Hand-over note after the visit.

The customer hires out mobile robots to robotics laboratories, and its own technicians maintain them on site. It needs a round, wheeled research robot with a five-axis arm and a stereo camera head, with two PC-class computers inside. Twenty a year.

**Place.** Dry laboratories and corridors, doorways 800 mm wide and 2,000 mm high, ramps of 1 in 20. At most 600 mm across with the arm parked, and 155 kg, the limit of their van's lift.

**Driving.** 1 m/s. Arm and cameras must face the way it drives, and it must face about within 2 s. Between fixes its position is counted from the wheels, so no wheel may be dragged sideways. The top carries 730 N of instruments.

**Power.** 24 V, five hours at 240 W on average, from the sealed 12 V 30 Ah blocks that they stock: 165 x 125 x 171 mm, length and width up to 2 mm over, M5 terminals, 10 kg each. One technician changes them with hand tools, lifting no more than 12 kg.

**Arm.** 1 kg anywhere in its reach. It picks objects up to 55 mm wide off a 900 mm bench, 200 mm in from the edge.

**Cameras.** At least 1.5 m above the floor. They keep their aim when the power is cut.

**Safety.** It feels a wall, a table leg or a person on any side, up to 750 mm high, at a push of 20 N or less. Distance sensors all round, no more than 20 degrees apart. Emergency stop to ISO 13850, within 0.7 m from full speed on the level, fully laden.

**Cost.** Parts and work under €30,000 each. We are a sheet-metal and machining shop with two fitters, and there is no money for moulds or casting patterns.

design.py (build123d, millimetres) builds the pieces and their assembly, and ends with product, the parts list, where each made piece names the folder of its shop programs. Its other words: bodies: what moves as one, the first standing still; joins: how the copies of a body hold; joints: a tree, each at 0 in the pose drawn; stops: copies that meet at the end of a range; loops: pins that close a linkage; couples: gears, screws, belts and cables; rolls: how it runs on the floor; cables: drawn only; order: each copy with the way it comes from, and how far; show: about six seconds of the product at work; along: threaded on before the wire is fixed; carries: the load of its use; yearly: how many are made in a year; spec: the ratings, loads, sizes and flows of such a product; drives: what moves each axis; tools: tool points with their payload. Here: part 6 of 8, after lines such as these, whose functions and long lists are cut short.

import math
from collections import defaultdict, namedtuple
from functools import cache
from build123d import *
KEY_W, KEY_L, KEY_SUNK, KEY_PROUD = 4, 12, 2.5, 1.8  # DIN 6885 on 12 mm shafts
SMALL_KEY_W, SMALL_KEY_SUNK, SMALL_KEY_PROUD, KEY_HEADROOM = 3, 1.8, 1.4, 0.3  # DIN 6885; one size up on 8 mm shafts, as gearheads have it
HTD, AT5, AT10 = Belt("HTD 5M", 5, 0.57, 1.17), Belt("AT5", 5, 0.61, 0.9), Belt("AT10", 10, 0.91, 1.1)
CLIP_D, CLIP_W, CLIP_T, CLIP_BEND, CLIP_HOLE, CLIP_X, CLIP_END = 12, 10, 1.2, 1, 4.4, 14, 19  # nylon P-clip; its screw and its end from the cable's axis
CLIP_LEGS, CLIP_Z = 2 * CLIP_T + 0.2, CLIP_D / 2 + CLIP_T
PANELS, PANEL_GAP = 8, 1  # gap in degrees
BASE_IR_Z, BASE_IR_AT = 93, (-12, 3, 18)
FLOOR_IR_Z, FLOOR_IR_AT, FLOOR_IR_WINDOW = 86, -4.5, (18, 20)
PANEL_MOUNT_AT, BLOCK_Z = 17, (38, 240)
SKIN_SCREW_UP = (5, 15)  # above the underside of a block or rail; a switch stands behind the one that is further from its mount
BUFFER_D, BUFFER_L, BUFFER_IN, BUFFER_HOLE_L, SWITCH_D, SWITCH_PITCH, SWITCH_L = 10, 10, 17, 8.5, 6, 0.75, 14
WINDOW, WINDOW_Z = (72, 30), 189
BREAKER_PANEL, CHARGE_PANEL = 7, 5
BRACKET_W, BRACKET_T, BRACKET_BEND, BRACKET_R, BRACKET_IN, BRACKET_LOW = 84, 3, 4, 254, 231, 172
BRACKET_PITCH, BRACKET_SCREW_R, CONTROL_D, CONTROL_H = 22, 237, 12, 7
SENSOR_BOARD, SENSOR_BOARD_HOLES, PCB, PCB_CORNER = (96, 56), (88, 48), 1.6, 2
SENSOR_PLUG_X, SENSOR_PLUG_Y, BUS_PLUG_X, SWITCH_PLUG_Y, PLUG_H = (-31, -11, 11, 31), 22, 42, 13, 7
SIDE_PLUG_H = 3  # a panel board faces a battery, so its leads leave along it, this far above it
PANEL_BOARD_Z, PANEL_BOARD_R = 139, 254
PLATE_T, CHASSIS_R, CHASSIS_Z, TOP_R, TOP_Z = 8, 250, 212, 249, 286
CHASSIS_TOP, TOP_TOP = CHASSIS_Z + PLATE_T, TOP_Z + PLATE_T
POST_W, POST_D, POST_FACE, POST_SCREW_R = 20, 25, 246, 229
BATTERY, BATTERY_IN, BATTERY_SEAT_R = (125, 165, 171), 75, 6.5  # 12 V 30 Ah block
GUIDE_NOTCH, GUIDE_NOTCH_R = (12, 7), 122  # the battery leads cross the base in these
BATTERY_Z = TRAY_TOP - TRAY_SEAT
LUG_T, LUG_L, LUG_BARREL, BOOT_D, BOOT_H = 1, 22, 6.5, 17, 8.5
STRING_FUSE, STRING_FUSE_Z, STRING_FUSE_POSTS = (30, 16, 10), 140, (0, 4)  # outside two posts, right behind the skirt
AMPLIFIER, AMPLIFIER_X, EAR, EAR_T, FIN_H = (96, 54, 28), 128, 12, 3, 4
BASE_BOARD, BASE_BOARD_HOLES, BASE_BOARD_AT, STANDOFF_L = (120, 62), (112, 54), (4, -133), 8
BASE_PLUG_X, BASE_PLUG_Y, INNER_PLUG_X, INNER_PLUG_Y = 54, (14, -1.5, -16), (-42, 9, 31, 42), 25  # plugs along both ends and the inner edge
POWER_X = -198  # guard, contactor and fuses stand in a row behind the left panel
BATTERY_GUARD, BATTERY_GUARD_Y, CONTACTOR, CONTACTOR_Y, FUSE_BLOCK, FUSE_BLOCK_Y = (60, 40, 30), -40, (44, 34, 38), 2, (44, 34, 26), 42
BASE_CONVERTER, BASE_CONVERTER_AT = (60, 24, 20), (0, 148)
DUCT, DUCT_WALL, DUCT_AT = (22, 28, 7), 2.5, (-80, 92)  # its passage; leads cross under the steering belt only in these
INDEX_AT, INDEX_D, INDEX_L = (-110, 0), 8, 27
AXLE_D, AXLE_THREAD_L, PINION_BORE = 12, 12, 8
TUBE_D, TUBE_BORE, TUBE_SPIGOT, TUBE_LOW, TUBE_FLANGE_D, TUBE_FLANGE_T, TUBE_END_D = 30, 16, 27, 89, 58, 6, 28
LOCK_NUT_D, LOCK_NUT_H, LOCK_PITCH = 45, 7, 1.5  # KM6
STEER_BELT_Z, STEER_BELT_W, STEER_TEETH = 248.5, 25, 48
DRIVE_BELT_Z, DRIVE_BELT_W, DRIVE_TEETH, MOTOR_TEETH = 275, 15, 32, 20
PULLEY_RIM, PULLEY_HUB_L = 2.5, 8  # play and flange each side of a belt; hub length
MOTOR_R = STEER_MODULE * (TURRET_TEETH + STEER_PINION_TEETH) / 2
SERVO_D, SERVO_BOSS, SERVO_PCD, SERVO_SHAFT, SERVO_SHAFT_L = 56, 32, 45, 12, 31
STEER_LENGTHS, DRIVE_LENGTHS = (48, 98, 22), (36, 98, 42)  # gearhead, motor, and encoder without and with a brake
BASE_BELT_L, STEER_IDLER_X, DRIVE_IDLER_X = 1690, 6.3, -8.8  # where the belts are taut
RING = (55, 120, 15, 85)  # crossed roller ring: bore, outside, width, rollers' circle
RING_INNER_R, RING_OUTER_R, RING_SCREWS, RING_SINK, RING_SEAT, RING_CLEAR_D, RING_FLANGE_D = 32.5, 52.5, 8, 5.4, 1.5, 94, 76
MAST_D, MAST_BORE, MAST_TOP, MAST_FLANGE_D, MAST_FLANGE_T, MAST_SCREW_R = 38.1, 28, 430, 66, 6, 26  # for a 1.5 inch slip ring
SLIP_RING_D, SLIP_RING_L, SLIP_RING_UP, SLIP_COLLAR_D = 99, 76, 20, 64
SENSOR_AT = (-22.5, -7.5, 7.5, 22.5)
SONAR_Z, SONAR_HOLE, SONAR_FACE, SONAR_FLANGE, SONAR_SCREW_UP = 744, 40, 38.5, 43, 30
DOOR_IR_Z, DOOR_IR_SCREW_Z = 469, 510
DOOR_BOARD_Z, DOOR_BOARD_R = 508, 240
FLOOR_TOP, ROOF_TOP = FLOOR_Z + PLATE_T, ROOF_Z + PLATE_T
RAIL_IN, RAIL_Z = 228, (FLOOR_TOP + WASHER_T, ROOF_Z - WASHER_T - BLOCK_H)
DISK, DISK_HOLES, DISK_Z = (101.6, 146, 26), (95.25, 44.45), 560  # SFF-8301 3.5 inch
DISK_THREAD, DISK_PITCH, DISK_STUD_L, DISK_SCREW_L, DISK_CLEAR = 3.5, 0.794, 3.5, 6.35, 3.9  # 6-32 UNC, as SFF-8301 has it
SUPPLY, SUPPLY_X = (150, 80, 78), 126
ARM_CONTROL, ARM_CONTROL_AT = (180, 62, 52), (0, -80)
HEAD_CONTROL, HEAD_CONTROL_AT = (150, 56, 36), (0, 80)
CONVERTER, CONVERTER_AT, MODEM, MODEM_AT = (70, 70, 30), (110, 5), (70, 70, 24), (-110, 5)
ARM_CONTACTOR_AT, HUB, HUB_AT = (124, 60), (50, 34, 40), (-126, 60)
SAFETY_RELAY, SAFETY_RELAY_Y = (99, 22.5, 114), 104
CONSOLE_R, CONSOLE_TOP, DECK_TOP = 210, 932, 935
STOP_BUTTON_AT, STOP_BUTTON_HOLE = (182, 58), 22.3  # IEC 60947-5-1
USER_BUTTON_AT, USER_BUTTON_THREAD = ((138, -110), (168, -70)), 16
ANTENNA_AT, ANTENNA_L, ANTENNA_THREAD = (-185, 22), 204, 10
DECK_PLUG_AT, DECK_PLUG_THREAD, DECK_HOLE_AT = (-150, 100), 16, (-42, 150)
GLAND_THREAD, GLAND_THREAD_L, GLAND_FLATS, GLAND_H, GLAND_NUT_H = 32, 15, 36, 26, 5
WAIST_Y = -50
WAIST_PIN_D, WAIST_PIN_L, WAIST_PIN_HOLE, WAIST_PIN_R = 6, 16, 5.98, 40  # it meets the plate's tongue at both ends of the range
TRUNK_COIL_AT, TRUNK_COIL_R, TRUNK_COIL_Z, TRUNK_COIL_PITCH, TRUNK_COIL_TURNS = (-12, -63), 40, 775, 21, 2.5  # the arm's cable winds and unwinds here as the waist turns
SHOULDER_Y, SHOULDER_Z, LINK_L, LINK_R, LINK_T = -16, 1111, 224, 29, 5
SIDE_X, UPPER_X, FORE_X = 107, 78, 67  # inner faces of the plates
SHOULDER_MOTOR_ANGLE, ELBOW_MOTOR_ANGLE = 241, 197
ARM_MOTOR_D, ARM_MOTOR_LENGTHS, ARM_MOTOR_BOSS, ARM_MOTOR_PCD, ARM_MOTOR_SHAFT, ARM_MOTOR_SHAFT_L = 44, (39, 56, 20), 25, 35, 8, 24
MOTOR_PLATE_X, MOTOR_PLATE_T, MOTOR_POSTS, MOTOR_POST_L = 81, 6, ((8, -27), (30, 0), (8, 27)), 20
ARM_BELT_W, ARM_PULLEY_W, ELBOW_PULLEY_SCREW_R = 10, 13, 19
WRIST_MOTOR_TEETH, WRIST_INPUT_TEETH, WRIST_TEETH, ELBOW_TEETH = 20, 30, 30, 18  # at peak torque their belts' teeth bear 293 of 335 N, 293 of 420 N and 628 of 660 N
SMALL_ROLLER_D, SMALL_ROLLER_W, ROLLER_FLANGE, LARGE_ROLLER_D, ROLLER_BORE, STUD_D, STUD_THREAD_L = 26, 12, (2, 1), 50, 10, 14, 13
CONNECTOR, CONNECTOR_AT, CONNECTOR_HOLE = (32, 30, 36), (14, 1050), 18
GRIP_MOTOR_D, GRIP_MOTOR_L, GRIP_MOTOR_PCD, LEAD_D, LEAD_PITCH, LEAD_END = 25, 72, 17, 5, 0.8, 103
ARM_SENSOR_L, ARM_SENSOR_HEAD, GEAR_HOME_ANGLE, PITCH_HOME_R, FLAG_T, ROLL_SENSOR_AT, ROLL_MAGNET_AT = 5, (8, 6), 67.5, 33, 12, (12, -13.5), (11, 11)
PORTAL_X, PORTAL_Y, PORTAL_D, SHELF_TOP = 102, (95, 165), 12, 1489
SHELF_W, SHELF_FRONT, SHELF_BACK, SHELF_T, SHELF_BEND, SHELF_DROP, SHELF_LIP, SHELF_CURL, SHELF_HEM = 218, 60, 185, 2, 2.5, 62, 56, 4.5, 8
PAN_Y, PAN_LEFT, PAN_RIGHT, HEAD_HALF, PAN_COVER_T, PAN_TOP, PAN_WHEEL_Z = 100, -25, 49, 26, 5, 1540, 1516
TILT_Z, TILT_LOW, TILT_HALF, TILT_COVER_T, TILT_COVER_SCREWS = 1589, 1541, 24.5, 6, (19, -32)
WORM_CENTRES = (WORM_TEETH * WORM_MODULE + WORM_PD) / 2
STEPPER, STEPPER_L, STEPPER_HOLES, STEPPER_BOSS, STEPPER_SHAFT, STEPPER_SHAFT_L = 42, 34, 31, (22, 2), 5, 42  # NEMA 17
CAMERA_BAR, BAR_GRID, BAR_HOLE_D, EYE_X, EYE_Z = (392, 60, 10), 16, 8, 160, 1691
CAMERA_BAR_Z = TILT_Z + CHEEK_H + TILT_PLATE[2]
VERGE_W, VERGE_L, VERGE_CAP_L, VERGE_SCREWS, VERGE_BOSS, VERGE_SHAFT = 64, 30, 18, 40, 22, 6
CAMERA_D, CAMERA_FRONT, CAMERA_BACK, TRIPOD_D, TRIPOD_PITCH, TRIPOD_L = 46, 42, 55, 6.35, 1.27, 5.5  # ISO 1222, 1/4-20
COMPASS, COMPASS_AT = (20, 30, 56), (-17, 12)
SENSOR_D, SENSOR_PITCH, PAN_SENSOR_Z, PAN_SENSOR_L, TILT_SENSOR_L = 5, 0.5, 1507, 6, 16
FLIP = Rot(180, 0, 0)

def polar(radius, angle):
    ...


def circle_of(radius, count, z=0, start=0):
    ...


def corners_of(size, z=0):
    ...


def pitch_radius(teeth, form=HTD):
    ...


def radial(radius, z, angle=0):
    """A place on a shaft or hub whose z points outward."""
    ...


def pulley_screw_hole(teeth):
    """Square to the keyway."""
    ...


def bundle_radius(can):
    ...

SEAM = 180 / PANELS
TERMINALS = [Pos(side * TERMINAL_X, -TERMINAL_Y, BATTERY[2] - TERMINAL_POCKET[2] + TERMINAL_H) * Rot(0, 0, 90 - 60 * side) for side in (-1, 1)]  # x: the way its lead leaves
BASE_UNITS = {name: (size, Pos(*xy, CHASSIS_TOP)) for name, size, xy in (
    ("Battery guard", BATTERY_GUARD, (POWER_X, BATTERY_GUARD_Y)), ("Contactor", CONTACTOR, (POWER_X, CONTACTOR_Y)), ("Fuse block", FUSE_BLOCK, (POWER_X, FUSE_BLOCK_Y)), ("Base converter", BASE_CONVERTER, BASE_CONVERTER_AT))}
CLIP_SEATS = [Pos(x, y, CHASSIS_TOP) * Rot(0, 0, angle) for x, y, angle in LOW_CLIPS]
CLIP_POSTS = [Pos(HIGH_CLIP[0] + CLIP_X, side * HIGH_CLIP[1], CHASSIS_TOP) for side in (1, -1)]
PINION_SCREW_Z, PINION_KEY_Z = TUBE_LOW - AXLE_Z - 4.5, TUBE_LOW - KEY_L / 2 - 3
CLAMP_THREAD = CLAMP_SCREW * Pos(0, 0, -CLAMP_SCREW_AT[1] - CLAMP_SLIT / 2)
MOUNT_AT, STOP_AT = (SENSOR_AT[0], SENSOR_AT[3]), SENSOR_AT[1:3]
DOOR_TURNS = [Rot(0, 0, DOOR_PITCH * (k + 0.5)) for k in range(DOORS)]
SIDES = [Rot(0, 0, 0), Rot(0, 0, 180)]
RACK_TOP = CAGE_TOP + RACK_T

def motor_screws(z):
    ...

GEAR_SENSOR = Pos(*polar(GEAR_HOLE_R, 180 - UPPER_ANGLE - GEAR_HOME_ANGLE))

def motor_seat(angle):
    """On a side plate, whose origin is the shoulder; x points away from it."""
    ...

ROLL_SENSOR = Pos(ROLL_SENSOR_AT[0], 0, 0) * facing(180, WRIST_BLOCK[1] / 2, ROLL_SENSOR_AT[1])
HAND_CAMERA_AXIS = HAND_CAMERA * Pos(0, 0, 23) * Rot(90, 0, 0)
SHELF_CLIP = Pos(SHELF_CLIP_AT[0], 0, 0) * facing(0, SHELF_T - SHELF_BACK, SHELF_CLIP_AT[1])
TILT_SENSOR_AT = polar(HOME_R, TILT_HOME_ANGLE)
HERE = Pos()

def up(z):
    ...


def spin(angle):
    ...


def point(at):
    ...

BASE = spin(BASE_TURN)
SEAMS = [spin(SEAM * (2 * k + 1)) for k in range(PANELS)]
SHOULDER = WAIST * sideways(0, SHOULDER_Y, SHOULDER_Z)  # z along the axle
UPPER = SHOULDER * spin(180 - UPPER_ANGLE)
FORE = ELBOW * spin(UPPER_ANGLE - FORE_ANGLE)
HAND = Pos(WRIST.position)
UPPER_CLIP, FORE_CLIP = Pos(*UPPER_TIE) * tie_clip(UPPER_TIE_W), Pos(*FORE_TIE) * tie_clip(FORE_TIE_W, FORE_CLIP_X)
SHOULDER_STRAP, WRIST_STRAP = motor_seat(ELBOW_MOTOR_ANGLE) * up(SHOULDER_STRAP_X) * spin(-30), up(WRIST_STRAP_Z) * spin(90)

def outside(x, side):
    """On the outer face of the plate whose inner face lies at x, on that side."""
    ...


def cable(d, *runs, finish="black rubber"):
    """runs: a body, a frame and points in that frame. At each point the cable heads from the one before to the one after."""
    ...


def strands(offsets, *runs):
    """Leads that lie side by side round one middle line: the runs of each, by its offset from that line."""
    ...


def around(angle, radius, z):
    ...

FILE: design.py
def base_cables():
    def lay(d, *points, frame=HERE, **finish):
        cable(d, ("base", BASE * frame, *points), **finish)

    def spot(frame, *points):
        return [tuple((frame * Pos(*p)).position) for p in points]

    def plug(x, y):
        return BASE_BOARD_AT[0] + x, BASE_BOARD_AT[1] + y, CHASSIS_TOP + STANDOFF_L + PCB + PLUG_H

    def pole(k, side):
        """The lug on the k-th battery; side: -1 for its plus."""
        x, y, z = (Pos(0, -BATTERY_IN, BATTERY_Z) * TERMINALS[1] * Pos(LUG_L - 4, 0, LUG_BARREL / 2 - 0.5)).position
        return spot(spin(90 * k), (side * x, y, z))[0]

    def notch(angle, way, out=0):
        """Through a battery guide; way: 1 for anticlockwise."""
        return spot(spin(angle), *[(GUIDE_NOTCH_R + out, way * y, CHASSIS_Z - GUIDE_NOTCH[1] / 2) for y in (-34, 34)])

    def duct(side, across):
        return [(DUCT_AT[0] + across, side * (DUCT_AT[1] + y), CHASSIS_TOP + DUCT[2] / 2) for y in (-DUCT[1] / 2, DUCT[1] / 2)]

    def clip(k, across, above):
        return spot((CLIP_SEATS + [at * Pos(-CLIP_X, 0, MOTOR_POST_L) for at in CLIP_POSTS])[k], (across, 0, CLIP_Z + above))[0]

    def terminal(piece, along):
        (_, width, high), seat = BASE_UNITS[piece]
        return spot(seat, (along, 6 - width / 2, high))[0]

    def amplifier(side, y, z=CHASSIS_TOP + AMPLIFIER[2] - FIN_H - 4):
        return side * (AMPLIFIER_X - AMPLIFIER[1] / 2), y, z

    def mast(side, y):
        """Up through it, and over its rim to the slip ring's core."""
        arch = [(side * (12 + x), y, MAST_TOP + 14 + z) for x, z in (polar(16, a) for a in range(180, -1, -45))]
        return [*[(-4 * side, y, z) for z in (CHASSIS_Z + 20, CHASSIS_Z + 40, MAST_TOP - 16, MAST_TOP)], *arch, (28 * side, y, MAST_TOP - 2)]

    def control(panel, k, across, deep=17):
        """Under the rear end of a switch, lamp or socket in a bracket."""
        return spot(spin(2 * SEAM * panel), (k * BRACKET_PITCH + across, deep - BRACKET_R - BRACKET_T, WINDOW_Z - math.sqrt(CONTROL_D ** 2 / 4 - across ** 2)))[0]
    red, (upper, middle, lower), (index, stop_loop, *brakes) = "red rubber", BASE_PLUG_Y, INNER_PLUG_X
    fuses, contactor = (POWER_X + FUSE_BLOCK[0] / 2, FUSE_BLOCK_Y + FUSE_BLOCK[1] / 2), (POWER_X + CONTACTOR[0] / 2, CONTACTOR_Y)
    guard_front, converter_front = BATTERY_GUARD_Y - BATTERY_GUARD[1] / 2, BASE_CONVERTER_AT[1] - BASE_CONVERTER[1] / 2
    for k in STRING_FUSE_POSTS:  # the link of each string, through its fuse
        low, high = spot(SEAMS[0], *[(side * STRING_FUSE[1] / 2, -POST_FACE - 5.5, STRING_FUSE_Z + dz) for side, dz in ((-1, -10), (1, 10))])
        lay(5, pole(0, 1), (71, -204, 175), (71, -204, 162), (66, -218, 143), (72, -227, 135), low, frame=spin(2 * SEAM * k))
        lay(5, pole(1, -1), (204, -76, 186), (195, -92, 181), (182, -140, 174), (151, -189, 169), (121, -216, 158), high, frame=spin(2 * SEAM * k))
    lay(5, pole(0, -1), (-73, -206, 185), (-96, -195, 172), (-131, -187, 163), (-150, -178, 170), control(BREAKER_PANEL, 0, 4, 23), finish=red)
    lay(5, pole(2, -1), (68, 200, 194), (68, 186, 200), (50, 157, 208), (46, 133, 208), *notch(45, -1, 3), (139, 28, 208), (133, -20, 204), *notch(-45, -1), (19, -136, 206), (-50, -154, 207), (-77, -169, 195), (-103, -180, 166), (-130, -172, 155), (-151, -167, 163), control(BREAKER_PANEL, 0, 3), finish=red)
    lay(5, pole(1, 1), (200, 69, 195), (184, 69, 200), (157, 55, 207), (130, 46, 204), *notch(45, 1, -3), (20, 129, 206), (-20, 131, 207), *notch(135, 1), (-129, 50, 205), (-144, 53, 204), (-162, 72, 204), (-169, 76, 208), (-177, 77, 217), (-182, 71, 227), (fuses[0] - 6, fuses[1], 237))
    lay(5, pole(3, 1), (-202, -70, 194), (-184, -72, 199), (-161, -56, 206), (-155, -13, 204), (-155, 43, 208), (-169, 75, 202), (-178, 84, 211), (-185, 81, 225), (fuses[0] - 13, fuses[1], 238))
    lay(5, control(BREAKER_PANEL, 0, -4, 23), (-175, -153, 173), (-181, -134, 164), (-178, -103, 175), (-171, -84, 203), (-171, -76, 218), (-174, -69, 229), (POWER_X + 20, guard_front, 240), finish=red)
    lay(3, control(BREAKER_PANEL, -1, 0), (-186, -141, 176), (-184, -124, 174), (-172, -98, 190), (-166, -84, 211), (-166, -75, 223), (-168, -68, 231), (POWER_X + 27, guard_front, 238))  # key switch
    lay(3, control(BREAKER_PANEL, 1, 0), (-158, -182, 168), (-168, -171, 152), (-188, -135, 154), (-186, -100, 178), (-175, -83, 208), (-176, -74, 223), (POWER_X + 14, guard_front, 231))  # its lamp
    lay(4, control(CHARGE_PANEL, 0, 4, 12), (-163, 179, 136), (-194, 143, 141), control(CHARGE_PANEL, 1, -3), finish=red)
    lay(4, control(CHARGE_PANEL, 1, 3), (-188, 136, 172), (-184, 119, 170), (-166, 89, 189), (-151, 63, 207), (-144, 18, 208), (-147, -40, 208), (-156, -76, 197), (-170, -107, 166), (-176, -141, 150), (-175, -164, 160), control(BREAKER_PANEL, 0, 3, 11), finish=red)
    lay(4, control(CHARGE_PANEL, 0, -2), (-181, 161, 154), (-189, 140, 148), (-186, 107, 174), (-183, 87, 205), (-185, 77, 220), (-189, 70, 227), (fuses[0] - 21, fuses[1], 234))
    lay(3, control(CHARGE_PANEL, -1, 0), (-158, 194, 154), (-175, 178, 153), control(CHARGE_PANEL, 0, -4, 11))  # the charging lamp
    lay(5, terminal("Battery guard", -14), (-212, -45, 269), (-212, -34, 274), (-212, -21, 271), terminal("Contactor", -14), finish=red)
    lay(5, terminal("Contactor", -8), (-209, 4, 281), (-208, 21, 284), (-207, 33, 273), terminal("Fuse block", -8), finish=red)
    lay(3, (POWER_X - BATTERY_GUARD[0] / 2, BATTERY_GUARD_Y + 10, 236), (-239, -14, 236), (-239, 14, 236), (-229, 36, 236), (fuses[0] - FUSE_BLOCK[0], FUSE_BLOCK_Y + 6, 236))  # the guard's return
    strip_x, top = AMPLIFIER[1] / 2 - AMPLIFIER_X - 8, CHASSIS_TOP + AMPLIFIER[2]
    lay(5, (contactor[0], contactor[1] + 12, 250), (-157, 18, 257), (-128, 17, 261), (strip_x, 14, top), finish=red)
    lay(5, terminal("Fuse block", 14), (-170, 29, 254), (-158, 27, 257), (-132, 24, 262), (strip_x, 23, top))
    lay(5, amplifier(-1, 34, 234), (-92, 46, 230), (-85, 62, 226), *duct(1, -3), (-74, 118, 226), (-54, 123, 229), clip(0, -2.6, -1.5), clip(1, -2.6, -1.5), (76, 117, 231), (88, 101, 242), clip(4, 2.6, -1.5), (89, 55, 244), amplifier(1, 34), finish=red)
    lay(5, amplifier(-1, 28, 228), (-90, 41, 226), (-80, 60, 224), *duct(1, 3), (-70, 115, 224), (-54, 119, 225), clip(0, 2.6, -1.5), clip(1, 2.6, -1.5), (72, 114, 233), (83, 100, 244), clip(4, -2.6, -1.5), (83, 52, 244), amplifier(1, 27))
    lay(3, (fuses[0], fuses[1] - 2, 227), (-160, 68, 228), (-142, 75, 228), clip(2, 3, 0), (-106, 70, 225), (-96, 71, 224), *duct(1, -8.5), (-79, 121, 225), (-56, 129, 228), (-33, 132, 230), (-20, converter_front, 231))  # 24 V to the converter
    lay(4, (14, converter_front, 232), (29, 125, 232), clip(1, 0, 3), (73, 119, 235), (85, 103, 248), clip(4, 0, 3), (88, 40, 252), (87, -36, 253), clip(5, 1.5, 3.5), (85, -115, 252), (70, -128, 251), plug(BASE_PLUG_X, middle))
    lay(4, amplifier(1, -34), (88, -52, 245), clip(5, 3.8, -0.3), (86, -110, 244), (76, -119, 241), plug(BASE_PLUG_X, upper))
    lay(4, plug(-BASE_PLUG_X, upper), (-62, -135, 244), (-75, -137, 242), (-84, -128, 235), *duct(-1, 3)[::-1], (-82, -58, 228), (-92, -43, 235), amplifier(-1, -34))
    lay(4, plug(-BASE_PLUG_X, middle), (-63, -136, 235), (-75, -133, 231), (-83, -122, 226), *duct(-1, -2.5)[::-1], (-96, -66, 225), clip(3, -2.5, 0), (-146, -65, 231), (-158, -49, 235), (-165, -21, 239), (contactor[0], contactor[1] - 8, 240))
    lay(3, plug(index, INNER_PLUG_Y), (-49, -115, 238), (-58, -118, 236), (-67, -116, 230), *duct(-1, 8)[::-1], (-77, -58, 232), (-91, -34, 251), (-103, -13, 270), (*INDEX_AT, TOP_Z - 4))
    motor_lead = [amplifier(1, 12, 243), (82, 7, 237), (73, 5, 229), (65, 4.5, 208), (65, 4.5, 180), (65, 5, 110), (62, 7, 79), (*(polar(MOTOR_R, 45)[0] + v for v in polar(SERVO_D / 2, -70)), 58)]
    for side, way in ((1, 1), (1, -1), (-1, 1), (-1, -1)):  # each motor's lead drops through a cable way
        lay(8, *[(side * x, way * y, z) for x, y, z in motor_lead])
    lay(3, plug(brakes[0], INNER_PLUG_Y), (45, -113, 244), (66, -119, 253), (84, -106, 253), clip(5, -2.6, 3.3), (85, -56, 253), (72, -21, 248), (65, -3, 235), (60, 6, 216), (54, 10, 150), (44, 9, 84), (40, 18.6, 60))
    lay(3, plug(brakes[1], INNER_PLUG_Y), (58, -109, 238), (68, -109, 242), (78, -105, 245), clip(5, 1.2, -4.2), (80, -53, 245), (73, -27, 239), (66, -13, 230), (60, -6, 216), (54, -6, 150), (42, 0, 85), (40, -18.6, 60))
    lay(5, plug(stop_loop, INNER_PLUG_Y), (36, -118, 251), (66, -114, 255), (82, -102, 250), clip(5, -2.9, -1.5), (82, -55, 250), (64, -30, 245), (58, -14, 235), (57, -1, 218), (54, 6, 181), (29, 2, 166), (5, 1, 183), *mast(1, 0))  # stop loop and bus
    lay(4, (fuses[0], fuses[1] - 14, 239), (-158, 58, 233), (-141, 66, 229), clip(2, -1.8, 2.2), (-99, 66, 236), (-76, 44, 249), (-66, 20, 247), (-62, 4, 234), (-60, -3, 213), (-51, -1, 184), (-30, 3, 173), (-6, 5, 186), *mast(-1, 5), finish=red)
    lay(4, (fuses[0], fuses[1] - 8, 233), (-161, 60, 229), (-142, 68, 225), clip(2, -1.8, -2.2), (-101, 63, 232), (-81, 41, 246), (-68, 14, 247), (-62, -2, 233), (-60, -7, 212), (-53, -5, 184), (-30, -3, 173), (-8, -4, 186), *mast(-1, -5))
    board, (edge, low) = -PANEL_BOARD_R + PCB + SIDE_PLUG_H, (v / 2 for v in SENSOR_BOARD)
    bus_out = [(67, -248, 183), (66, -248, 160), (59, -249, 148), (edge, board, PANEL_BOARD_Z)]
    sensor_leads = [(-47, -249, 96), (-40, -247, 101)], [(-17, -251, 92), (-14, -249, 100)], [(12, -251, 97), (11, -248, 103)], [(69, -241, 91), (59, -241, 92), (42, -246, 99)]
    switch_leads = [(67, -224, 49), (66, -221, 57), (67, -225, 73), (66, -243, 104), (56, -248, 118)], [(69, -224, 249), (65, -222, 240), (60, -236, 228), (59, -249, 215), (58, -253, 186), (52, -251, 162)]
    first = (BREAKER_PANEL - 1) % PANELS
    cable(4, ("base", BASE, plug(-BASE_PLUG_X, lower), (-64, -149, 237), (-75, -144, 234), (-86, -122, 223), *duct(-1, -8)[::-1], (-98, -70, 224), clip(3, 2.5, 0), (-148, -74, 237), (-175, -68, 242), (-212, -63, 226), (-238, -63, 224), (-251, -65, 213)), ("base", BASE * spin(2 * SEAM * first), *bus_out))
    for k in range(PANELS):
        panel = spin(2 * SEAM * k)
        if k != first:
            cable(4, ("base", BASE * panel, *bus_out[::-1], (76, -246, 200), around(SEAM, 258, 208)), ("base", BASE * panel * spin(2 * SEAM), (-75, -246, 200), *[(-x, y, z) for x, y, z in bus_out]))
        for (a, z), x, between in zip(sorted([*((a, BASE_IR_Z) for a in BASE_IR_AT), (FLOOR_IR_AT, FLOOR_IR_Z)]), SENSOR_PLUG_X, sensor_leads):
            lay(2, around(a, 258.2, z), *between, (x, board, PANEL_BOARD_Z - low), frame=panel)
        for z, above, way, between in zip(BLOCK_Z, SKIN_SCREW_UP, (-1, 1), switch_leads):
            for side in (1, -1):
                lay(2, *[(side * x, y, z) for x, y, z in (around(PANEL_MOUNT_AT, 243, z + above), *between, (edge, board, PANEL_BOARD_Z + way * SWITCH_PLUG_Y))], frame=panel)
    cable(8, ("base", BASE * spin(2 * SEAM * CHARGE_PANEL), (0, -310, WINDOW_Z), (0, -340, 168)), ("base", HERE, (-222, 285, 80), (-246, 280, 16), (-285, 249, 4), (-343, 206, 4), (-392, 130, 4), (-457, -141, 4), (-490, -412, 4), (-519, -543, 4)))


def enclosure_cables():
    def lay(d, *points, frame=HERE):
        cable(d, ("turret", frame, *points))

    def hub(k):
        """The last two points of a lead that comes down on its k-th port."""
        x, y = HUB_AT[0] + 3 * k - 18, HUB_AT[1] - HUB[1] / 2 + 6
        return (x + 12, y - 6, RACK_TOP + HUB[2] + 24), (x, y, RACK_TOP + HUB[2])
    board, contactor = -DOOR_BOARD_R + PCB + PLUG_H, ARM_CONTACTOR_AT[0] - CONTACTOR[0] / 2
    for k, at in enumerate(DOOR_TURNS, 1):
        def lead(*points):
            cable(2, (f"door {k}", at, *points))
        for a, x in zip(SENSOR_AT, SENSOR_PLUG_X):
            lead(around(a, 238, SONAR_Z), around(a, 231, SONAR_Z - 8), around(0.9 * a, 236, 690), around(0.45 * a, 234, 570), (x, board, DOOR_BOARD_Z + SENSOR_PLUG_Y))
            lead(around(a, 245.7, DOOR_IR_Z), around(a, 238, DOOR_IR_Z + 1), around(0.7 * a, 233, 478), (x, board, DOOR_BOARD_Z - SENSOR_PLUG_Y))
        for a in MOUNT_AT:
            for z, way in zip((z + up for z, up in zip(RAIL_Z, SKIN_SCREW_UP)), (1, -1)):
                lead(around(a, 230.5, z), around(a, 221, z + 7 * way), around(a, 221, z + 40 * way), around(0.8 * a, 234, DOOR_BOARD_Z - 70 * way), (math.copysign(BUS_PLUG_X, a), board, DOOR_BOARD_Z - SWITCH_PLUG_Y * way))
        cable(4, (f"door {k}", at, (BUS_PLUG_X, board, DOOR_BOARD_Z), around(19, 230, 530)), ("turret", at, around(25, 208, 600), around(28, 205, 690), around(28, 182, 738), around(28, 140, 750)), ("turret", HERE, *hub(k - 1)))
    for side, face in zip(SIDES, (ARM_CONTROL_AT[1] - ARM_CONTROL[1] / 2, -HEAD_CONTROL_AT[1] - HEAD_CONTROL[1] / 2)):
        lay(6, (35, -35, 370), (45, -70, 368), (68, -111, 364), (102, -112, 360), (SUPPLY_X, -75, 360), frame=side)
        lay(8, (150, -72, 398), (136, -90, 420), (113, -95, 437), (78, -82, 448), frame=side)
        lay(4, (140, 72, 398), (124, 98, 424), (80, 110, 452), (50, 98, 464), (42, 50, 468), (42, 24, 487), frame=side)
        lay(4, (78, -80, 640), (95, -109, 656), (93, -128, 686), (77, -124, 703), (60, face, 708), frame=side)
    for x, d, way in ((-10, 4, [(-60, 40, 704), (-80, 46, 704), (HUB_AT[0] + HUB[0] / 2, 52, 704)]), (0, 6, [(60, 40, 704), (80, 46, 704), (contactor, 52, 704)]), (10, 6, [(44, 2, 706), (75, 5, 700)])):
        lay(d, (x, -SLIP_RING_D / 2 + 1, 400), (x, -68, 424), (x, -64, 510), (x, -22, 640), (x, -4, 684), *way)
    lay(4, (contactor, 68, 706), (HEAD_CONTROL[0] / 2, 68, 706))
    lay(6, (138, 49, RACK_TOP + CONTACTOR[2]), (136, 27, 740), (126, -30, 743), (106, -65, 726), (ARM_CONTROL[0] / 2, -80, 714))
    lay(3, (75, -14, 700), (44, -38, 700), (-44, -38, 700), (-75, -14, 700))  # 12 V to the modem
    lay(4, (84, -24, RACK_TOP + CONVERTER[2]), (66, -18, 740), (-40, 26, 746), *hub(6))
    lay(4, (-78, 60, 650), (-108, 108, 660), (-124, 126, 688), (-126, 100, 706), (HUB_AT[0], HUB_AT[1] + HUB[1] / 2, 706))
    lay(4, (-78, -40, 650), (-100, -108, 660), (-112, -126, 688), (-114, -90, 706), (MODEM_AT[0], -30, 696))
    lay(5, (78, 80, 590), (95, 120, 589), (55, 144, 590), (-57, 147, 590), (-97, 120, 590), (-78, 80, 590))  # Ethernet
    lay(4, (*MODEM_AT, RACK_TOP + MODEM[2] - FIN_H), (-108, 8, 770), (-108, 16, 840), (-136, 20, 884), (-176, 22, 902), (*ANTENNA_AT, DECK_TOP - 12))
    x, y = STOP_BUTTON_AT
    button = lambda side, dy: [(side * x, y + dy, DECK_TOP - 44), (side * 0.92 * x, 0.9 * y + dy, 866), (side * 0.64 * x, 38 + 5 * dy, 856)]
    relay = lambda x: (x, SAFETY_RELAY_Y - SAFETY_RELAY[1] / 2 + 6, FLOOR_TOP + SAFETY_RELAY[2])
    lay(5, (0, SLIP_RING_D / 2, 400), (0, SAFETY_RELAY_Y - SAFETY_RELAY[1] / 2, 400))  # its supply, and two of its contacts to the base
    lay(5, *button(-1, 0), (-79, 28, 818), (-27, 16, 740), (-12, 17, 670), (-12, 70, 520), relay(-12))
    lay(5, *button(-1, 6), (-40, 76, 860), (40, 76, 860), *button(1, 6)[::-1])
    lay(4, (114, 49, RACK_TOP + CONTACTOR[2]), (92, 42, 744), (38, 26, 732), (10, 19, 670), (12, 70, 520), relay(12))
    reset = (-USER_BUTTON_AT[1][0], USER_BUTTON_AT[1][1])
    lay(3, (*reset, DECK_TOP - 30), (-149, -62, 876), (-109, -45, 850), (-60, -16, 790), (-18, 6, 720), (-4, 24, 660), (-2, 76, 520), relay(0))
    for k, (x, y, z) in enumerate([*((side * x, y, DECK_TOP - 30) for x, y in USER_BUTTON_AT for side in (-1, 1) if (side * x, y) != reset), (*DECK_PLUG_AT, DECK_TOP - 12)], 7):
        lay(3, (x, y, z), (0.9 * x, 0.9 * y, 874), (0.64 * x, 0.64 * y, 852), (0.5 * x, 0.55 * y, 780), *hub(k))
    arm_top = RACK_TOP + ARM_CONTROL[2]
    lay(5, (30, -70, arm_top), (38, -44, 764), (38, -8, 784), (21, 6, 791))  # the waist's motor and home sensor
    lay(3, (44, -70, arm_top), (44, -30, 810), (42, -8, 886), (32, 0, 908), (24, 0.5, 921), (17, -5, 930), (4, WAIST_Y + WAIST_PIN_R, 930))

def arm_cables():
    def hole(y, z):
        """From the junction box, in through the right side plate."""
        return [(x, WAIST_Y + CONNECTOR_AT[0] + y, CONNECTOR_AT[1] + z) for x in (SIDE_X + LINK_T, SIDE_X - 2)]

    def motor_end(angle, side):
        return tuple((SHOULDER * motor_seat(angle) * up(side * (sum(ARM_MOTOR_LENGTHS) - MOTOR_PLATE_X))).position)

    def clip(body, frame):
        return body, frame, (0, CLIP_W / 2, CLIP_Z), (0, -CLIP_W / 2, CLIP_Z)
    coil = [(*polar(TRUNK_COIL_R, -135 - angle), TRUNK_COIL_PITCH * angle / 360) for angle in range(0, round(360 * TRUNK_COIL_TURNS) + 1, 45)]
    cable(9, ("turret", HERE, (0, ARM_CONTROL_AT[1] - ARM_CONTROL[1] / 2 + 6, RACK_TOP + ARM_CONTROL[2]), (-14, -103, 762)), ("turret", Pos(*TRUNK_COIL_AT, TRUNK_COIL_Z), *coil),
          ("turret", HERE, (33, -54, 851), (28, -62, 877), (-8, -55, 926)), ("arm body", HERE, (0, WAIST_Y, 972), (16, -46, 1003), (51, -39, 1032), (84, -36, 1044), *hole(0, -4.4)[::-1]))
    for points in ([(130, -51, 1050), (131, -70, 1041), (133, -92, 1030.5)], [(130, -21, 1044), (126, 18, 1020), (90, 40, 990), (-80, 40, 988), (-124, 22, 990), (-135, -36, 994), (-133, -78, 1003)],
                   [*hole(-5.6, 2.9), (80, -41, 1053), motor_end(SHOULDER_MOTOR_ANGLE, 1)], [*hole(-1.8, 6.2), (80, -34, 1055), (37, -3, 1045), (-26, 13, 1037), (-52, 8, 1057), (-51, 1, 1076), motor_end(ELBOW_MOTOR_ANGLE, -1)]):
        cable(5, ("arm body", HERE, *points))
    for side, way in (("right", [(125, -32, 1094), (128, -34, 1080), (128, -36, 1068)]), ("left", [(-126, -22, 1098), (-124, 14, 1030), (-110, 36, 998), (-80, 42, 993), (90, 42, 995), (127, 19, 1026), (130, -21, 1050)])):
        sensor = SHOULDER * GEAR_SENSOR * outside(SIDE_X, side) * up(ARM_SENSOR_HEAD[1])
        cable(3, ("arm body", HERE, tuple(sensor.position), *way))
    # The hand's leads are gripped at four places, and lie between them in the free middle of the links
    #   Over the shoulder their loop has 275 mm and needs 225; round the elbow they have the 300 that the parked fold needs; the arch over the wrist has 320 and needs 290
    camera, gripper, roll, pitch = strands(
        ((2.05, 1.6), (-2.05, 1.6), (-1.6, -2), (1.6, -2)), ("arm body", SHOULDER * SHOULDER_STRAP, *[(bundle_radius(ARM_MOTOR_D), 0, z) for z in (6, -6)]),
        ("arm body", HERE, (-12, 16, 1070), (-40, 40, 1068), (-40, 80, 1084), (-14, 82, 1110), (1, 44, 1117), (1, 2, 1120)), ("upper arm", HERE, (0, -10, 1135)), clip("upper arm", UPPER * UPPER_CLIP),
        ("upper arm", UPPER, (100, -32, 0), (160, -36, -3), (226, -26, -8)), ("forearm", FORE, (-17, -18, -12), (16, -28, -16)), clip("forearm", FORE * FORE_CLIP),
        ("forearm", HERE, (-22, -52, 1266), (-32, -72, 1303), (-30, -68, 1366), (0, -84, 1388)), ("wrist", HERE, (24, -102, 1363), (11, -106, 1314)), ("wrist", HAND * WRIST_STRAP, *[(bundle_radius(GRIP_MOTOR_D), 0, z) for z in (12, -4)]))
    cable(4, ("turret", HERE, (130, -75, 503), (110, -96, 560), (100, -126, 680), (76, -118, 750), (20, -66, 810), (9, WAIST_Y + 2, 880)), ("arm body", HERE, (9, WAIST_Y + 3, 972), (29, -27, 1004), (56, 2, 1040), (48, 13, 1063)), *camera,
          ("wrist", HAND, (13, 32, 51), (39, 10, 50), (45, -23, 81), tuple((HAND_CAMERA_AXIS * Pos(19, 0, -6)).position)))
    cable(4, ("arm body", HERE, *hole(5.9, 3.6), (83, -25, 1055), (51, 6, 1067)), *gripper, ("wrist", HAND, (-4, 19, 66), (*polar(GRIP_MOTOR_D / 2, 110), 52)))
    cable(3, ("arm body", HERE, *hole(2, 2.4), (82, -29, 1054), (47, 5, 1071)), *roll, ("wrist", HAND, (-3, 14, 63), (29, 32, 23), (18, 32, -2), tuple((ROLL_SENSOR * up(ARM_SENSOR_HEAD[1])).position)))
    cable(3, ("arm body", HERE, *hole(3, 6.6), (85, -28, 1058), (53, 9, 1070)), *pitch[:18],
          ("forearm", FORE, (106, -31, -13), (139, -45, -49), (168, -36, -82), (184, -15, -89), (LINK_L - PITCH_HOME_R, 0, -FORE_X - LINK_T - ARM_SENSOR_HEAD[1])))


def head_cables():
    x, y = DECK_HOLE_AT

    def down(k, to=(-50, 90, RACK_TOP + HEAD_CONTROL[2] - FIN_H), side=1):
        """The k-th cable of the bundle, from the shelf through the deck."""
        dx, dy = polar(7, 45 * k)
        return [(side * x + dx, y + dy, z) for z in (1380, 1100)[:2 * (side > 0)] + (DECK_TOP + GLAND_H + 4, DECK_TOP - GLAND_THREAD_L - 4)] + [(side * x + dx, y - 14 + dy, 880), (side * x + dx, 104, 830), (to[0] + dx, to[1] + dy, to[2])]

    def shelf(k):
        return [(x + polar(7, 45 * k)[0], y + polar(7, 45 * k)[1], SHELF_TOP + 1), *down(k)]
    rear, under = PAN_Y + HEAD_HALF + STEPPER_L, CAMERA_BAR_Z - VERGE_L - VERGE_CAP_L
    cable(5, ("turret", HERE, (WORM_CENTRES, rear, PAN_WHEEL_Z), (16, 176, 1516), (-20, 172, 1510), *shelf(1)))

    def slack(k, wide, deep):
        """A loop behind the shelf, which pays out as the head pans"""
        x0, back = x + 3 * k, SHELF_BACK + deep
        return [(x0 + wide, back - 22, 1535), (x0 + wide, back, 1492), (x0 + wide / 2, back - 14, 1452), (x0 + 4, SHELF_BACK + 20, 1474), (x0, SHELF_BACK + 6, 1514), (x0, y + 16, 1524), *shelf(k)]
    cable(5, ("tilt unit", HERE, (0, rear, TILT_Z - WORM_CENTRES), (4, 192, 1560)), ("turret", HERE, *slack(2, 66, 68)))
    cable(4, ("turret", HERE, (PAN_LEFT - 18, PAN_Y, PAN_SENSOR_Z), (-58, 108, 1507), (-60, 132, 1504), *shelf(5)))
    cable(4, ("tilt unit", HERE, (-TILT_HALF - 18, PAN_Y + TILT_SENSOR_AT[0], TILT_Z + TILT_SENSOR_AT[1]), (-99, 104, 1568)), ("turret", HERE, (-136, 130, 1530), (-116, 164, 1504), (-70, 156, 1506), *shelf(4)))
    cable(6, ("camera bar", HERE, (5 - EYE_X, PAN_Y + 8, under), (-146, 124, 1532)), ("turret", HERE, (-126, 176, 1504), (-84, 214, 1530), (-48, 190, 1556), (-42, 152, 1530), *shelf(6)))
    cable(6, ("camera bar", HERE, (EYE_X - 5, PAN_Y + 8, under), (112, 124, 1562)), ("turret", HERE, (64, 176, 1546), *slack(0, 80, 60)))
    cable(3, ("camera bar", HERE, (COMPASS_AT[0], PAN_Y + COMPASS_AT[1] + COMPASS[1] / 2, 1654), (-18, 156, 1646)), ("turret", HERE, (-12, 196, 1596), *slack(3, 30, 50)[:7], (-28, 166, 1462), tuple((SHELF_CLIP * up(CLIP_Z)).position), (-14, 168, 1416), *down(3)[:-1], (HUB_AT[0] + 18, HUB_AT[1] - 6, RACK_TOP + HUB[2])))
    lens_back = PAN_Y + CAMERA_BACK
    cable(5, ("left camera", HERE, (-EYE_X, lens_back, EYE_Z), (-166, 180, 1664)), ("turret", HERE, (-184, 160, 1571), (-202, 130, 1405), (-213, 120, 1250), (-186, 120, 1201), (-136, 122, 1300), (-116, 126, 1412), (-84, 132, 1452), (-58, 140, 1430), *down(7)[:-1], (-64, 116, 740), (-84, 124, 680), (-110, 96, 560), (-130, 75, 503)))
    fold = [(102, 131, 1060), (97, 131, 984), (95, 130, 952), (83, 121, 943), (68, 109, 952), (64, 108, 982), (65, 107, 1000), (61, 113, 1016), (56, 127, 1022), (50, 144, 1012), (51, 150, 990)]  # behind the arm; it pays out as the head pans
    cable(5, ("right camera", HERE, (EYE_X, lens_back, EYE_Z), (166, 180, 1664)), ("turret", HERE, (176, 160, 1577), (150, 126, 1403), (168, 120, 1288), (124, 128, 1152), *fold, *down(0, side=-1)[:-1], (64, 116, 740), (84, 124, 680), (110, 96, 560), (130, 75, 503)))


base_cables()
enclosure_cables()
arm_cables()
head_cables()


# ================================================================ what each piece is made of, or bought as
ALLOY, HARD_ALLOY, SHEET, STEEL, TOUGH_STEEL, BRIGHT_STEEL = "aluminium 6061-T6", "aluminium 7075-T6", "aluminium 5052-H32", "steel C45", "alloy steel 42CrMo4", "stainless steel 303"
BLUE, ORANGE, BLACK, OLIVE, BLACK_PLASTIC = "#1558b4 paint", "#e8763a paint", "#202022 paint", "#3c3a2c paint", "black plastic"
PITCH = {3: 0.5, 4: 0.7, 5: 0.8, 6: 1}
SERVO_KEY, ARM_KEY = (KEY_W, KEY_PROUD), (SMALL_KEY_W, SMALL_KEY_PROUD)
SCREW_KINDS = {"Screw": "ISO4762", "Button screw": "ISO7380", "Sunk screw": "ISO10642", "Set screw": "ISO4026"}
DRIVE_MOTOR = "planetary gear motor 56 mm, 24 V, 560 rpm, 2 N m, encoder and spring-applied brake of 0.45 N m on its rotor"
STEER_MOTOR = "planetary gear motor 56 mm, 24 V, 60 rpm, 9 N m, encoder"
WAIST_MOTOR_NAME = "planetary gear motor 44 mm, 24 V, 27 rpm, 3.8 N m, encoder"
LINK_MOTOR_NAME = "planetary gear motor 44 mm, 24 V, 20 rpm, 5 N m, encoder and holding brake, 10 N m at its output"
WRIST_MOTOR_NAME = "planetary gear motor 44 mm, 24 V, 30 rpm, 3 N m, encoder"
GRIP_MOTOR_NAME = "gear motor 25 mm with lead screw M5, 24 V, 300 rpm, 0.15 N m, encoder"
STEPPER_NAME = "stepper motor NEMA 17 x 34, 1.2 A, 0.25 N m, shaft 5 x 42"
VERGE_NAME = "flat gear motor 64 mm, 24 V, 20 rpm, 0.5 N m, encoder"
TAPER_NAME = "taper roller bearing 32006, 30 x 55 x 17"
RING_NAME = "bolted crossed roller bearing 55 x 120 x 15, static 29.5 kN"
IDLER_NAME = "smooth idler roller 36 mm on needle bearings, bore 20, for a belt of %d mm"
ROLLER_NAME = "%s idler roller %d mm on ball bearings, bore 10, for a belt of 10 mm"
THRUST_NAME = "thrust ball bearing F5-10M, 5 x 10 x 4, static 830 N"
SLIP_RING_NAME = "through-bore slip ring 38.1 x 99, 12 ways, 10 A"
STOP_NAME = "emergency stop button 22 mm, 30 mm head, for panels to 10 mm, 2 NC"
CAMERA_NAME, HAND_CAMERA_NAME = "colour CCD camera with lens, 12 V 2 W", "CCD camera with C-mount lens and hood, 12 V 1.5 W"
DRIVE_HEAD, STEER_HEAD = ((SERVO_D, lengths[0], SERVO_BOSS, SERVO_PCD, 5, SERVO_SHAFT) for lengths in (DRIVE_LENGTHS, STEER_LENGTHS))
ARM_HEAD = (ARM_MOTOR_D, ARM_MOTOR_LENGTHS[0], ARM_MOTOR_BOSS, ARM_MOTOR_PCD, 3, ARM_MOTOR_SHAFT)
DRIVE_CAN, DRIVE_CAP, STEER_CAN, STEER_CAP, ARM_CAN, ARM_CAP = (
    (d, sum(lengths[:k]), lengths[k]) for d, lengths in ((SERVO_D, DRIVE_LENGTHS), (SERVO_D, STEER_LENGTHS), (ARM_MOTOR_D, ARM_MOTOR_LENGTHS)) for k in (1, 2))
USER_BUTTON = (USER_BUTTON_THREAD, 30, 26, 6)


def thread(d, places, length, male=False, pitch=None):
    return [{"male": male, "d": d, "pitch": pitch or PITCH[d], "from": point(at), "to": point(at * up(-length))} for at in places]


def made(material=ALLOY, finish="aluminium", **more):
    return {"material": material, "finish": finish, **more}


def bought(name, material, finish, grams, threads=None, **more):
    return {"bought": name, "material": material, "finish": finish, "grams": grams, **({"threads": threads} if threads else {}), **more}


def control(name, finish, grams):
    return bought(name, "PA6", finish, grams, thread(CONTROL_D, [HERE], 10, True, 1))


def user_button(finish):
    return bought("lit push button M16 x 1, 24 V 0.5 A", "PC", finish, 14, thread(USER_BUTTON_THREAD, [HERE], 14, True, 1))


def pulley(teeth, width, bore, hub, screw, grams):
    seat = radial(hub / 2, -width / 2 - PULLEY_RIM - PULLEY_HUB_L / 2, 90)
    return bought(f"timing pulley HTD 5M, {teeth} teeth, for {width} mm, bore {bore}", "aluminium", "aluminium", grams, thread(screw, [seat], (hub - bore) / 2))


def arm_pulley(teeth, bore, grams, keyed=False, threads=None):
    form = AT10 if teeth == ELBOW_TEETH else AT5
    if form is AT5:
        threads = thread(4, [pulley_screw_hole(teeth)], pitch_radius(teeth, form) - bore / 2)
    return bought(f"timing pulley {form.name}, {teeth} teeth, for {ARM_BELT_W} mm, bore {bore} H7{' with keyway' * keyed}", HARD_ALLOY, "aluminium", grams, threads)


def panel_nut(d, pitch, across, high, grams):
    return bought(f"thin panel nut M{d}x{pitch}, hexagon {across}, {high} thick, brass", "brass", "nickel", grams, thread(d, [up(high)], high, pitch=pitch))


def home_sensor(length, grams):
    return bought(f"Hall-effect home sensor M5 x 0.5 x {length}, 5 V 10 mA", "brass", BLACK_PLASTIC, grams, thread(SENSOR_D, [HERE], length, True, SENSOR_PITCH))


def timing_belt(form, width, length):
    teeth = length // form.pitch
    # The base's belts run backward over their idlers, and are of chloroprene with glass cords. The arm's are of polyurethane with steel cords
    return bought(f"timing belt {form.name}, {width} wide, endless, {teeth * form.pitch} long, {teeth} teeth", "rubber CR" if form is HTD else "rubber", "black rubber", round(0.00064 * width * teeth * form.pitch ** 2), flexible=True)


ARM_HEAD_THREADS = thread(3, motor_screws(0), 9)
PIECES = {
    # skirt
    "Base panel": made(SHEET, BLUE),
    "Window panel": made(SHEET, BLUE),
    "Base rim": made("PA12", "#1c1c1a plastic"),
    "Bumper block": made(),
    "Skin lug": made(),
    "Panel carrier": made("PA12", BLACK_PLASTIC),
    "Switch bracket": made(SHEET, BLACK),
    "Panel board": made("FR4", "green"),
    "Skin screw M3x6, thread lock": {"bought": "ISO7380 M3x6", "finish": BLUE},
    "Skin screw M3x8, thread lock": {"bought": "ISO7380 M3x8", "finish": BLUE},
    "Rim screw": {"bought": "ISO7380 M3x12", "finish": "zinc steel"},
    "Rubber buffer": bought("rubber buffer mount 10 x 10 M3, stud 6 mm and tapped hole, NR 40 Shore A", "rubber", "black rubber", 2, thread(3, [HERE], 6, True) + thread(3, [up(BUFFER_L)], 5)),
    "Touch switch, thread lock": bought("miniature plunger switch M6 x 0.75, 24 V 50 mA, closes at 0.3 mm with 1 N, with leads", "brass", "nickel", 3, thread(SWITCH_D, [up(-3)], SWITCH_L, True, SWITCH_PITCH)),
    "Infrared sensor": bought("infrared reflex sensor 5 V 30 mA, with leads", "ABS", BLACK_PLASTIC, 3),
    "Floor sensor": bought("infrared floor sensor 5 V 30 mA, with leads", "ABS", BLACK_PLASTIC, 5),
    "Key switch": control("key switch M12, 24 V 2 A", "chrome", 18),
    "Breaker": control("push-pull circuit breaker M12, 28 V 50 A", "red plastic", 30),
    "Pilot lamp": control("pilot lamp M12, 24 V 0.3 W", "white plastic", 8),
    "Charging socket": bought("panel power socket M12, 2 poles, 30 V 12 A", "brass", "nickel", 14, thread(CONTROL_D, [HERE], 10, True, 1) + thread(CONTROL_D, [up(CONTROL_H)], CONTROL_H - 1, pitch=1)),
    "Fuse holder": control("panel fuse holder M12 with fuse 5 x 20, 12 A", BLACK_PLASTIC, 9),
    "Control nut": panel_nut(CONTROL_D, 1, 14, 2, 1),
    "Charging plug": bought("power plug M12, 2 poles, 30 V 12 A", "PA6", BLACK_PLASTIC, 16, thread(CONTROL_D, [HERE], CONTROL_H - 1, True, 1)),
    # base frame
    "Battery tray": made(),
    "Skid": made(),
    "Lower post": made(),
    "Upper post": made(),
    "Locating post": made(),
    "Battery bar": made(SHEET),
    "Battery pad": made("foam", "black rubber"),
    "Bar pad": made("foam", "black rubber"),
    "Battery guide": made("PA12", BLACK_PLASTIC),
    "Chassis plate": made(),
    "Top plate": made(finish=BLACK),
    "Battery": bought("sealed lead-acid battery 12 V 30 Ah, M5 terminals sunk in its lid", "ABS", "dark grey plastic", 10000, thread(5, TERMINALS, 9)),
    "Battery lug": bought("tubular cable lug 6 mm2, M5, 50 A", "copper", "nickel", 3),
    "Terminal screw": {"bought": "ISO4762 M5x8", "finish": "zinc steel"},
    "Terminal boot": bought("insulating terminal cap for M5", "rubber", "black rubber", 1.5),
    "Pull loop": bought("self-adhesive webbing pull loop 90 x 20", "webbing", "black fabric", 3, flexible=True),
    "Battery fuse": bought("bolt-down fuse holder with strip fuse, 32 V 40 A", "PA6", BLACK_PLASTIC, 20),
    "Chassis grommet": bought("rubber grommet, hole 28, bore 22, for 8 mm", "rubber", "black rubber", 5),
    "Cable duct": made("PA12", BLACK_PLASTIC),
    "Servo amplifier": bought("two-axis PWM servo amplifier 24 V, 2 x 12 A, 25 A peak, with encoder inputs", "aluminium", BLACK, 320),
    "Battery guard": bought("low-voltage disconnect 24 V 65 A, 250 A peak, with remote input, opens at 21 V", "PA6", BLACK_PLASTIC, 180),
    "Contactor": bought("DC contactor 80 A with mirror contact, coil 24 V 3 W", "PA6", BLACK_PLASTIC, 160),
    "Fuse block": bought("blade fuse block 32 V 100 A, six ways and a return bar, with fuses", "PA6", "grey plastic", 70),
    "Base converter": bought("DC converter 24 V to 5 V 4 A", "aluminium", "aluminium", 60),
    "Base board": made("FR4", "green"),
    "Index sensor": bought("inductive proximity sensor M8 x 1, range 4 mm, 5 V 10 mA", "brass", "nickel", 15, thread(INDEX_D, [HERE], INDEX_L, True, 1)),
    # wheel modules
    "Gear case": made(),
    "Case cover": made(),
    "Axle": made(STEEL, "blackened steel"),
    "Wheel spacer": made(),
    "Wheel hub": made(),
    "Steering tube": made(STEEL, "blackened steel"),
    "Drive shaft": made(STEEL, "blackened steel"),
    "Cartridge": made(),
    "Tyre": bought("polyurethane tyre 110 x 22, bore 90, 92 Shore A", "TPU", "dark grey rubber", 140),
    "Bevel pinion": bought("bevel gear module 1.5, 15 teeth, ratio 2, bore 8 with keyway, hardened", "steel C45, hardened", "blackened steel", 25, thread(4, [radial(8, PINION_SCREW_Z, 90)], 4)),
    "Pinion key": bought("parallel key DIN6885 A 3 x 3 x 12", STEEL, "steel", 0.8),
    "Crown gear": bought("bevel gear module 1.5, 30 teeth, ratio 2, bore 12 with keyway, hardened", "steel C45, hardened", "blackened steel", 76),
    "Taper cone": bought(TAPER_NAME, "bearing steel", "steel", 114),
    "Taper cup": bought(TAPER_NAME, "bearing steel", "steel", 56),
    "Lock nut": bought("self-locking shaft nut KM6, M30 x 1.5", "steel", "steel", 43, thread(TUBE_D, [up(LOCK_NUT_H)], LOCK_NUT_H, pitch=LOCK_PITCH)),
    "Wheel washer": bought("large washer 4.3 x 16 x 1.5", "steel", "zinc steel", 2),
    "Wheel screw, thread lock": {"bought": "ISO4762 M4x10"},
    # base drives
    "Mast": made(),
    "Jack shaft": made(STEEL, "blackened steel"),
    "Steering pinion": made(STEEL, "blackened steel"),
    "Turret gear": made(STEEL, "blackened steel"),
    "Turret shaft": made(STEEL, "blackened steel"),
    "Steering idler stud": made(),
    "Drive idler stud": made(),
    "Idler slider": made(),
    "Idler anchor": made(),
    "Steering idler core": bought(IDLER_NAME % STEER_BELT_W, "bearing steel", "steel", 38),
    "Steering idler roller": bought(IDLER_NAME % STEER_BELT_W, "bearing steel", "steel", 85),
    "Drive idler core": bought(IDLER_NAME % DRIVE_BELT_W, "bearing steel", "steel", 24),
    "Drive idler roller": bought(IDLER_NAME % DRIVE_BELT_W, "bearing steel", "steel", 55),
    "Steering pulley": bought(f"timing pulley HTD 5M, {STEER_TEETH} teeth, for {STEER_BELT_W} mm, bore {TUBE_END_D} H7 with slit clamp hub M6", HARD_ALLOY, "aluminium", 360, thread(6, [CLAMP_THREAD], 18)),
    "Turret pulley": pulley(STEER_TEETH, STEER_BELT_W, RING[0], 68, 6, 200),
    "Drive pulley": pulley(DRIVE_TEETH, DRIVE_BELT_W, AXLE_D, 34, 5, 115),
    "Motor pulley": pulley(MOTOR_TEETH, DRIVE_BELT_W, AXLE_D, 23, 4, 40),
    "Steering belt": timing_belt(HTD, STEER_BELT_W, BASE_BELT_L),
    "Drive belt": timing_belt(HTD, DRIVE_BELT_W, BASE_BELT_L),
    "Drive gearhead": bought(DRIVE_MOTOR, "steel", "steel", 480, thread(5, circle_of(SERVO_PCD / 2, 4, 0, 45), 15)),
    "Drive motor": bought(DRIVE_MOTOR, "steel", BLACK, 1150),
    "Drive encoder": bought(DRIVE_MOTOR, "steel", BLACK_PLASTIC, 260),
    "Drive motor shaft": bought(DRIVE_MOTOR, "steel", "steel", 35),
    "Steering gearhead": bought(STEER_MOTOR, "steel", "steel", 700, thread(5, circle_of(SERVO_PCD / 2, 4, 0, 45), 15)),
    "Steering motor": bought(STEER_MOTOR, "steel", BLACK, 1150),
    "Steering encoder": bought(STEER_MOTOR, "PA6", BLACK_PLASTIC, 60),
    "Steering motor shaft": bought(STEER_MOTOR, "steel", "steel", 35),
    "Roller ring inner": bought(RING_NAME, "bearing steel", "steel", 369, thread(5, circle_of(RING_INNER_R, RING_SCREWS, RING[2], 22.5), RING[2])),
    "Roller ring outer": bought(RING_NAME, "bearing steel", "steel", 631),
    "Turret key": bought("parallel key DIN6885 A 8 x 7 x 40", STEEL, "steel", 17),
    "Slip ring core": bought(SLIP_RING_NAME, "aluminium", "aluminium", 350, thread(4, [radial(SLIP_COLLAR_D / 2, SLIP_RING_L + 5)], 13)),
    "Slip ring case": bought(SLIP_RING_NAME, "PA6", BLACK_PLASTIC, 550),
    "Slip ring pin": {"bought": "ISO2338 6x36"},
    # enclosure
    "Door": made(SHEET, BLUE),
    "Door rail": made(),
    "Upper door rail": made(),
    "Door stop": made(),
    "Sonar carrier": made("PA12", BLACK_PLASTIC),
    "Door carrier": made("PA12", BLACK_PLASTIC),
    "Door board": made("FR4", "green"),
    "Top rim": made("PA12", "#1c1c1a plastic"),
    "Floor plate": made(finish=BLACK),
    "Roof plate": made(finish=BLACK),
    "Pillar": made(),
    "Computer cage": made("galvanised steel DX51D", "zinc steel"),
    "Rack": made(),
    "Sonar": bought("electrostatic sonar transducer 50 kHz with ranging module, 5 V 100 mA", "steel", "#8a6a3c paint", 19),
    "Pivot screw, thread lock": bought("shoulder screw 6 x 25, M5, ISO 7379, 12.9", "alloy steel 12.9", "blackened steel", 9.3, thread(5, [up(-2.4)], 7.1, True)),
    "Nylon washer": {"bought": "NYLON M6"},
    "Magnet": {"bought": "MAGNET 8x3"},
    "Mainboard": bought("PC mainboard with two processors, coolers, memory and cards, 5 V 8 A", "FR4", "green", 1500),
    "Disk": bought("hard disk 3.5 inch, 12 V 0.5 A", "aluminium", "aluminium", 600, thread(DISK_THREAD, [at * FLIP for at in corners_of(DISK_HOLES)], DISK_STUD_L + 1, pitch=DISK_PITCH)),
    "Disk buffer": bought("rubber disk mount 10 x 10, 6-32 UNC, stud 3.5 mm and tapped hole", "rubber", "black rubber", 2, thread(DISK_THREAD, [HERE], DISK_STUD_L, True, DISK_PITCH) + thread(DISK_THREAD, [up(BUFFER_L)], 5, pitch=DISK_PITCH)),
    "Disk screw": bought("button head screw 6-32 UNC x 1/4", "steel", "zinc steel", 0.7, thread(DISK_THREAD, [HERE], DISK_SCREW_L, True, DISK_PITCH)),
    "Computer supply": bought("PC supply, 24 V in, 5 V and 12 V out, 150 W", "steel", "zinc steel", 1400),
    "Arm controller": bought("servo controller, six axes with brake outputs and home inputs, 24 V, 2 A an axis, 6 A peak", "aluminium", BLACK, 900),
    "Head controller": bought("pan-tilt controller, two stepper and two servo axes, 24 V, 1.5 A an axis", "aluminium", BLACK, 350),
    "Converter": bought("DC converter 24 V to 12 V 4 A and 5 V 8 A", "aluminium", "aluminium", 260),
    "Radio modem": bought("radio Ethernet modem 2.4 GHz, 12 V 0.4 A", "ABS", "grey plastic", 150),
    "Bus hub": bought("RS-485 hub, eight ports that carry 5 V, with digital inputs and a serial host port, 5 V 0.3 A", "ABS", "grey plastic", 70),
    "Safety relay": bought("safety relay 24 V 2 W, two channels with cross-fault detection, monitored manual reset, three NO contacts of 6 A", "PA6", "yellow plastic", 200),
    # console
    "Console post": made(),
    "Console wall": made(SHEET, BLUE),
    "Deck": made(finish=BLACK),
    "Deck gland": bought("cable gland M32 x 1.5, long thread, with a split insert for up to eight cables", "PA6", BLACK_PLASTIC, 28, thread(GLAND_THREAD, [HERE], GLAND_THREAD_L, True, 1.5)),
    "Gland nut": panel_nut(GLAND_THREAD, 1.5, GLAND_FLATS, GLAND_NUT_H, 13),
    "Shelf grommet": bought("rubber grommet, hole 28, bore 22, for 2 mm", "rubber", "black rubber", 3),
    "Rest block": made("acetal (POM)", "white plastic"),
    "Stop button": bought(STOP_NAME, "PA6", "chrome", 40, thread(22, [HERE], PLATE_T + 8, True, 1.5)),
    "Stop button head": bought(STOP_NAME, "PA6", "#c81e28 plastic", 9),
    "Stop button nut": panel_nut(22, 1.5, 27, 3, 6),
    "Green button": user_button("#20b070 plastic"),
    "Yellow button": user_button("#e0d050 plastic"),
    "Blue button": user_button("#1830a0 plastic"),
    "Red button": user_button("#a01820 plastic"),
    "Antenna": bought("whip antenna 2.4 GHz on a stud M10 x 1", "TPU", BLACK_PLASTIC, 45, thread(ANTENNA_THREAD, [HERE], 12, True, 1)),
    "Deck plug": bought("circular connector M16 x 1 with its plug, 12 poles, 30 V 2 A", "zinc", "grey paint", 55, thread(DECK_PLUG_THREAD, [HERE], 12, True, 1)),
    # arm
    "Arm foot": made(finish=BLACK),
    "Waist shaft": made(STEEL, "blackened steel"),
    "Waist gear": made(HARD_ALLOY, "aluminium"),
    "Waist plate": made(),
    "Waist stop pin": {"bought": "ISO2338 6x16"},
    "Arm pinion": made(STEEL, "blackened steel"),
    "Arm floor": made(finish=ORANGE),
    "Left side plate": made(finish=ORANGE),
    "Right side plate": made(finish=ORANGE),
    "Motor plate": made(finish=BLACK),
    "Wrist motor plate": made(),
    "Wrist motor cover": made(SHEET),
    "Bearing cap": made(finish=BLACK),
    "Shoulder gear": made(HARD_ALLOY, "aluminium"),
    "Elbow gear": made(HARD_ALLOY, "aluminium"),
    "Shoulder shaft": made(TOUGH_STEEL, "blackened steel"),
    "Elbow shaft": made(TOUGH_STEEL, "blackened steel"),
    "Idler sleeve": made("phosphor bronze", "bronze"),
    "Wrist sleeve": made("phosphor bronze", "bronze"),
    "Shoulder spacer": made(),
    "Gear spacer": made(),
    "Elbow spacer": made(),
    "Wrist spacer": made(),
    "Flag spacer": made(),
    "Pitch flag": made(),
    "Upper arm plate": made(finish=ORANGE),
    "Forearm plate": made(finish=ORANGE),
    "Upper arm tie": made(),
    "Forearm tie": made(),
    "Motor belt stud": made(),
    "Upper arm belt stud": made(),
    "Forearm belt stud": made(),
    "Elbow belt stud": made(),
    "Small roller core": bought(ROLLER_NAME % ("flanged", SMALL_ROLLER_D), "bearing steel", "steel", 9),
    "Small roller": bought(ROLLER_NAME % ("flanged", SMALL_ROLLER_D), "aluminium", "aluminium", 16),
    "Large roller core": bought(ROLLER_NAME % ("smooth", LARGE_ROLLER_D), "bearing steel", "steel", 9),
    "Large roller": bought(ROLLER_NAME % ("smooth", LARGE_ROLLER_D), "aluminium", "aluminium", 56),
    "Tensioner screw": {"bought": "ISO7380 M6x16", "finish": "zinc steel"},
    "Arm home sensor": home_sensor(ARM_SENSOR_L, 2),
    "Waist gearhead": bought(WAIST_MOTOR_NAME, "steel", "brass", 290, ARM_HEAD_THREADS),
    "Waist motor": bought(WAIST_MOTOR_NAME, "steel", "zinc steel", 330),
    "Waist encoder": bought(WAIST_MOTOR_NAME, "PA6", BLACK_PLASTIC, 30),
    "Waist motor shaft": bought(WAIST_MOTOR_NAME, "steel", "steel", 12),
    "Link gearhead": bought(LINK_MOTOR_NAME, "steel", "dark grey paint", 290, ARM_HEAD_THREADS),
    "Link motor": bought(LINK_MOTOR_NAME, "steel", "dark grey paint", 330),
    "Link encoder": bought(LINK_MOTOR_NAME, "PA6", BLACK_PLASTIC, 90),
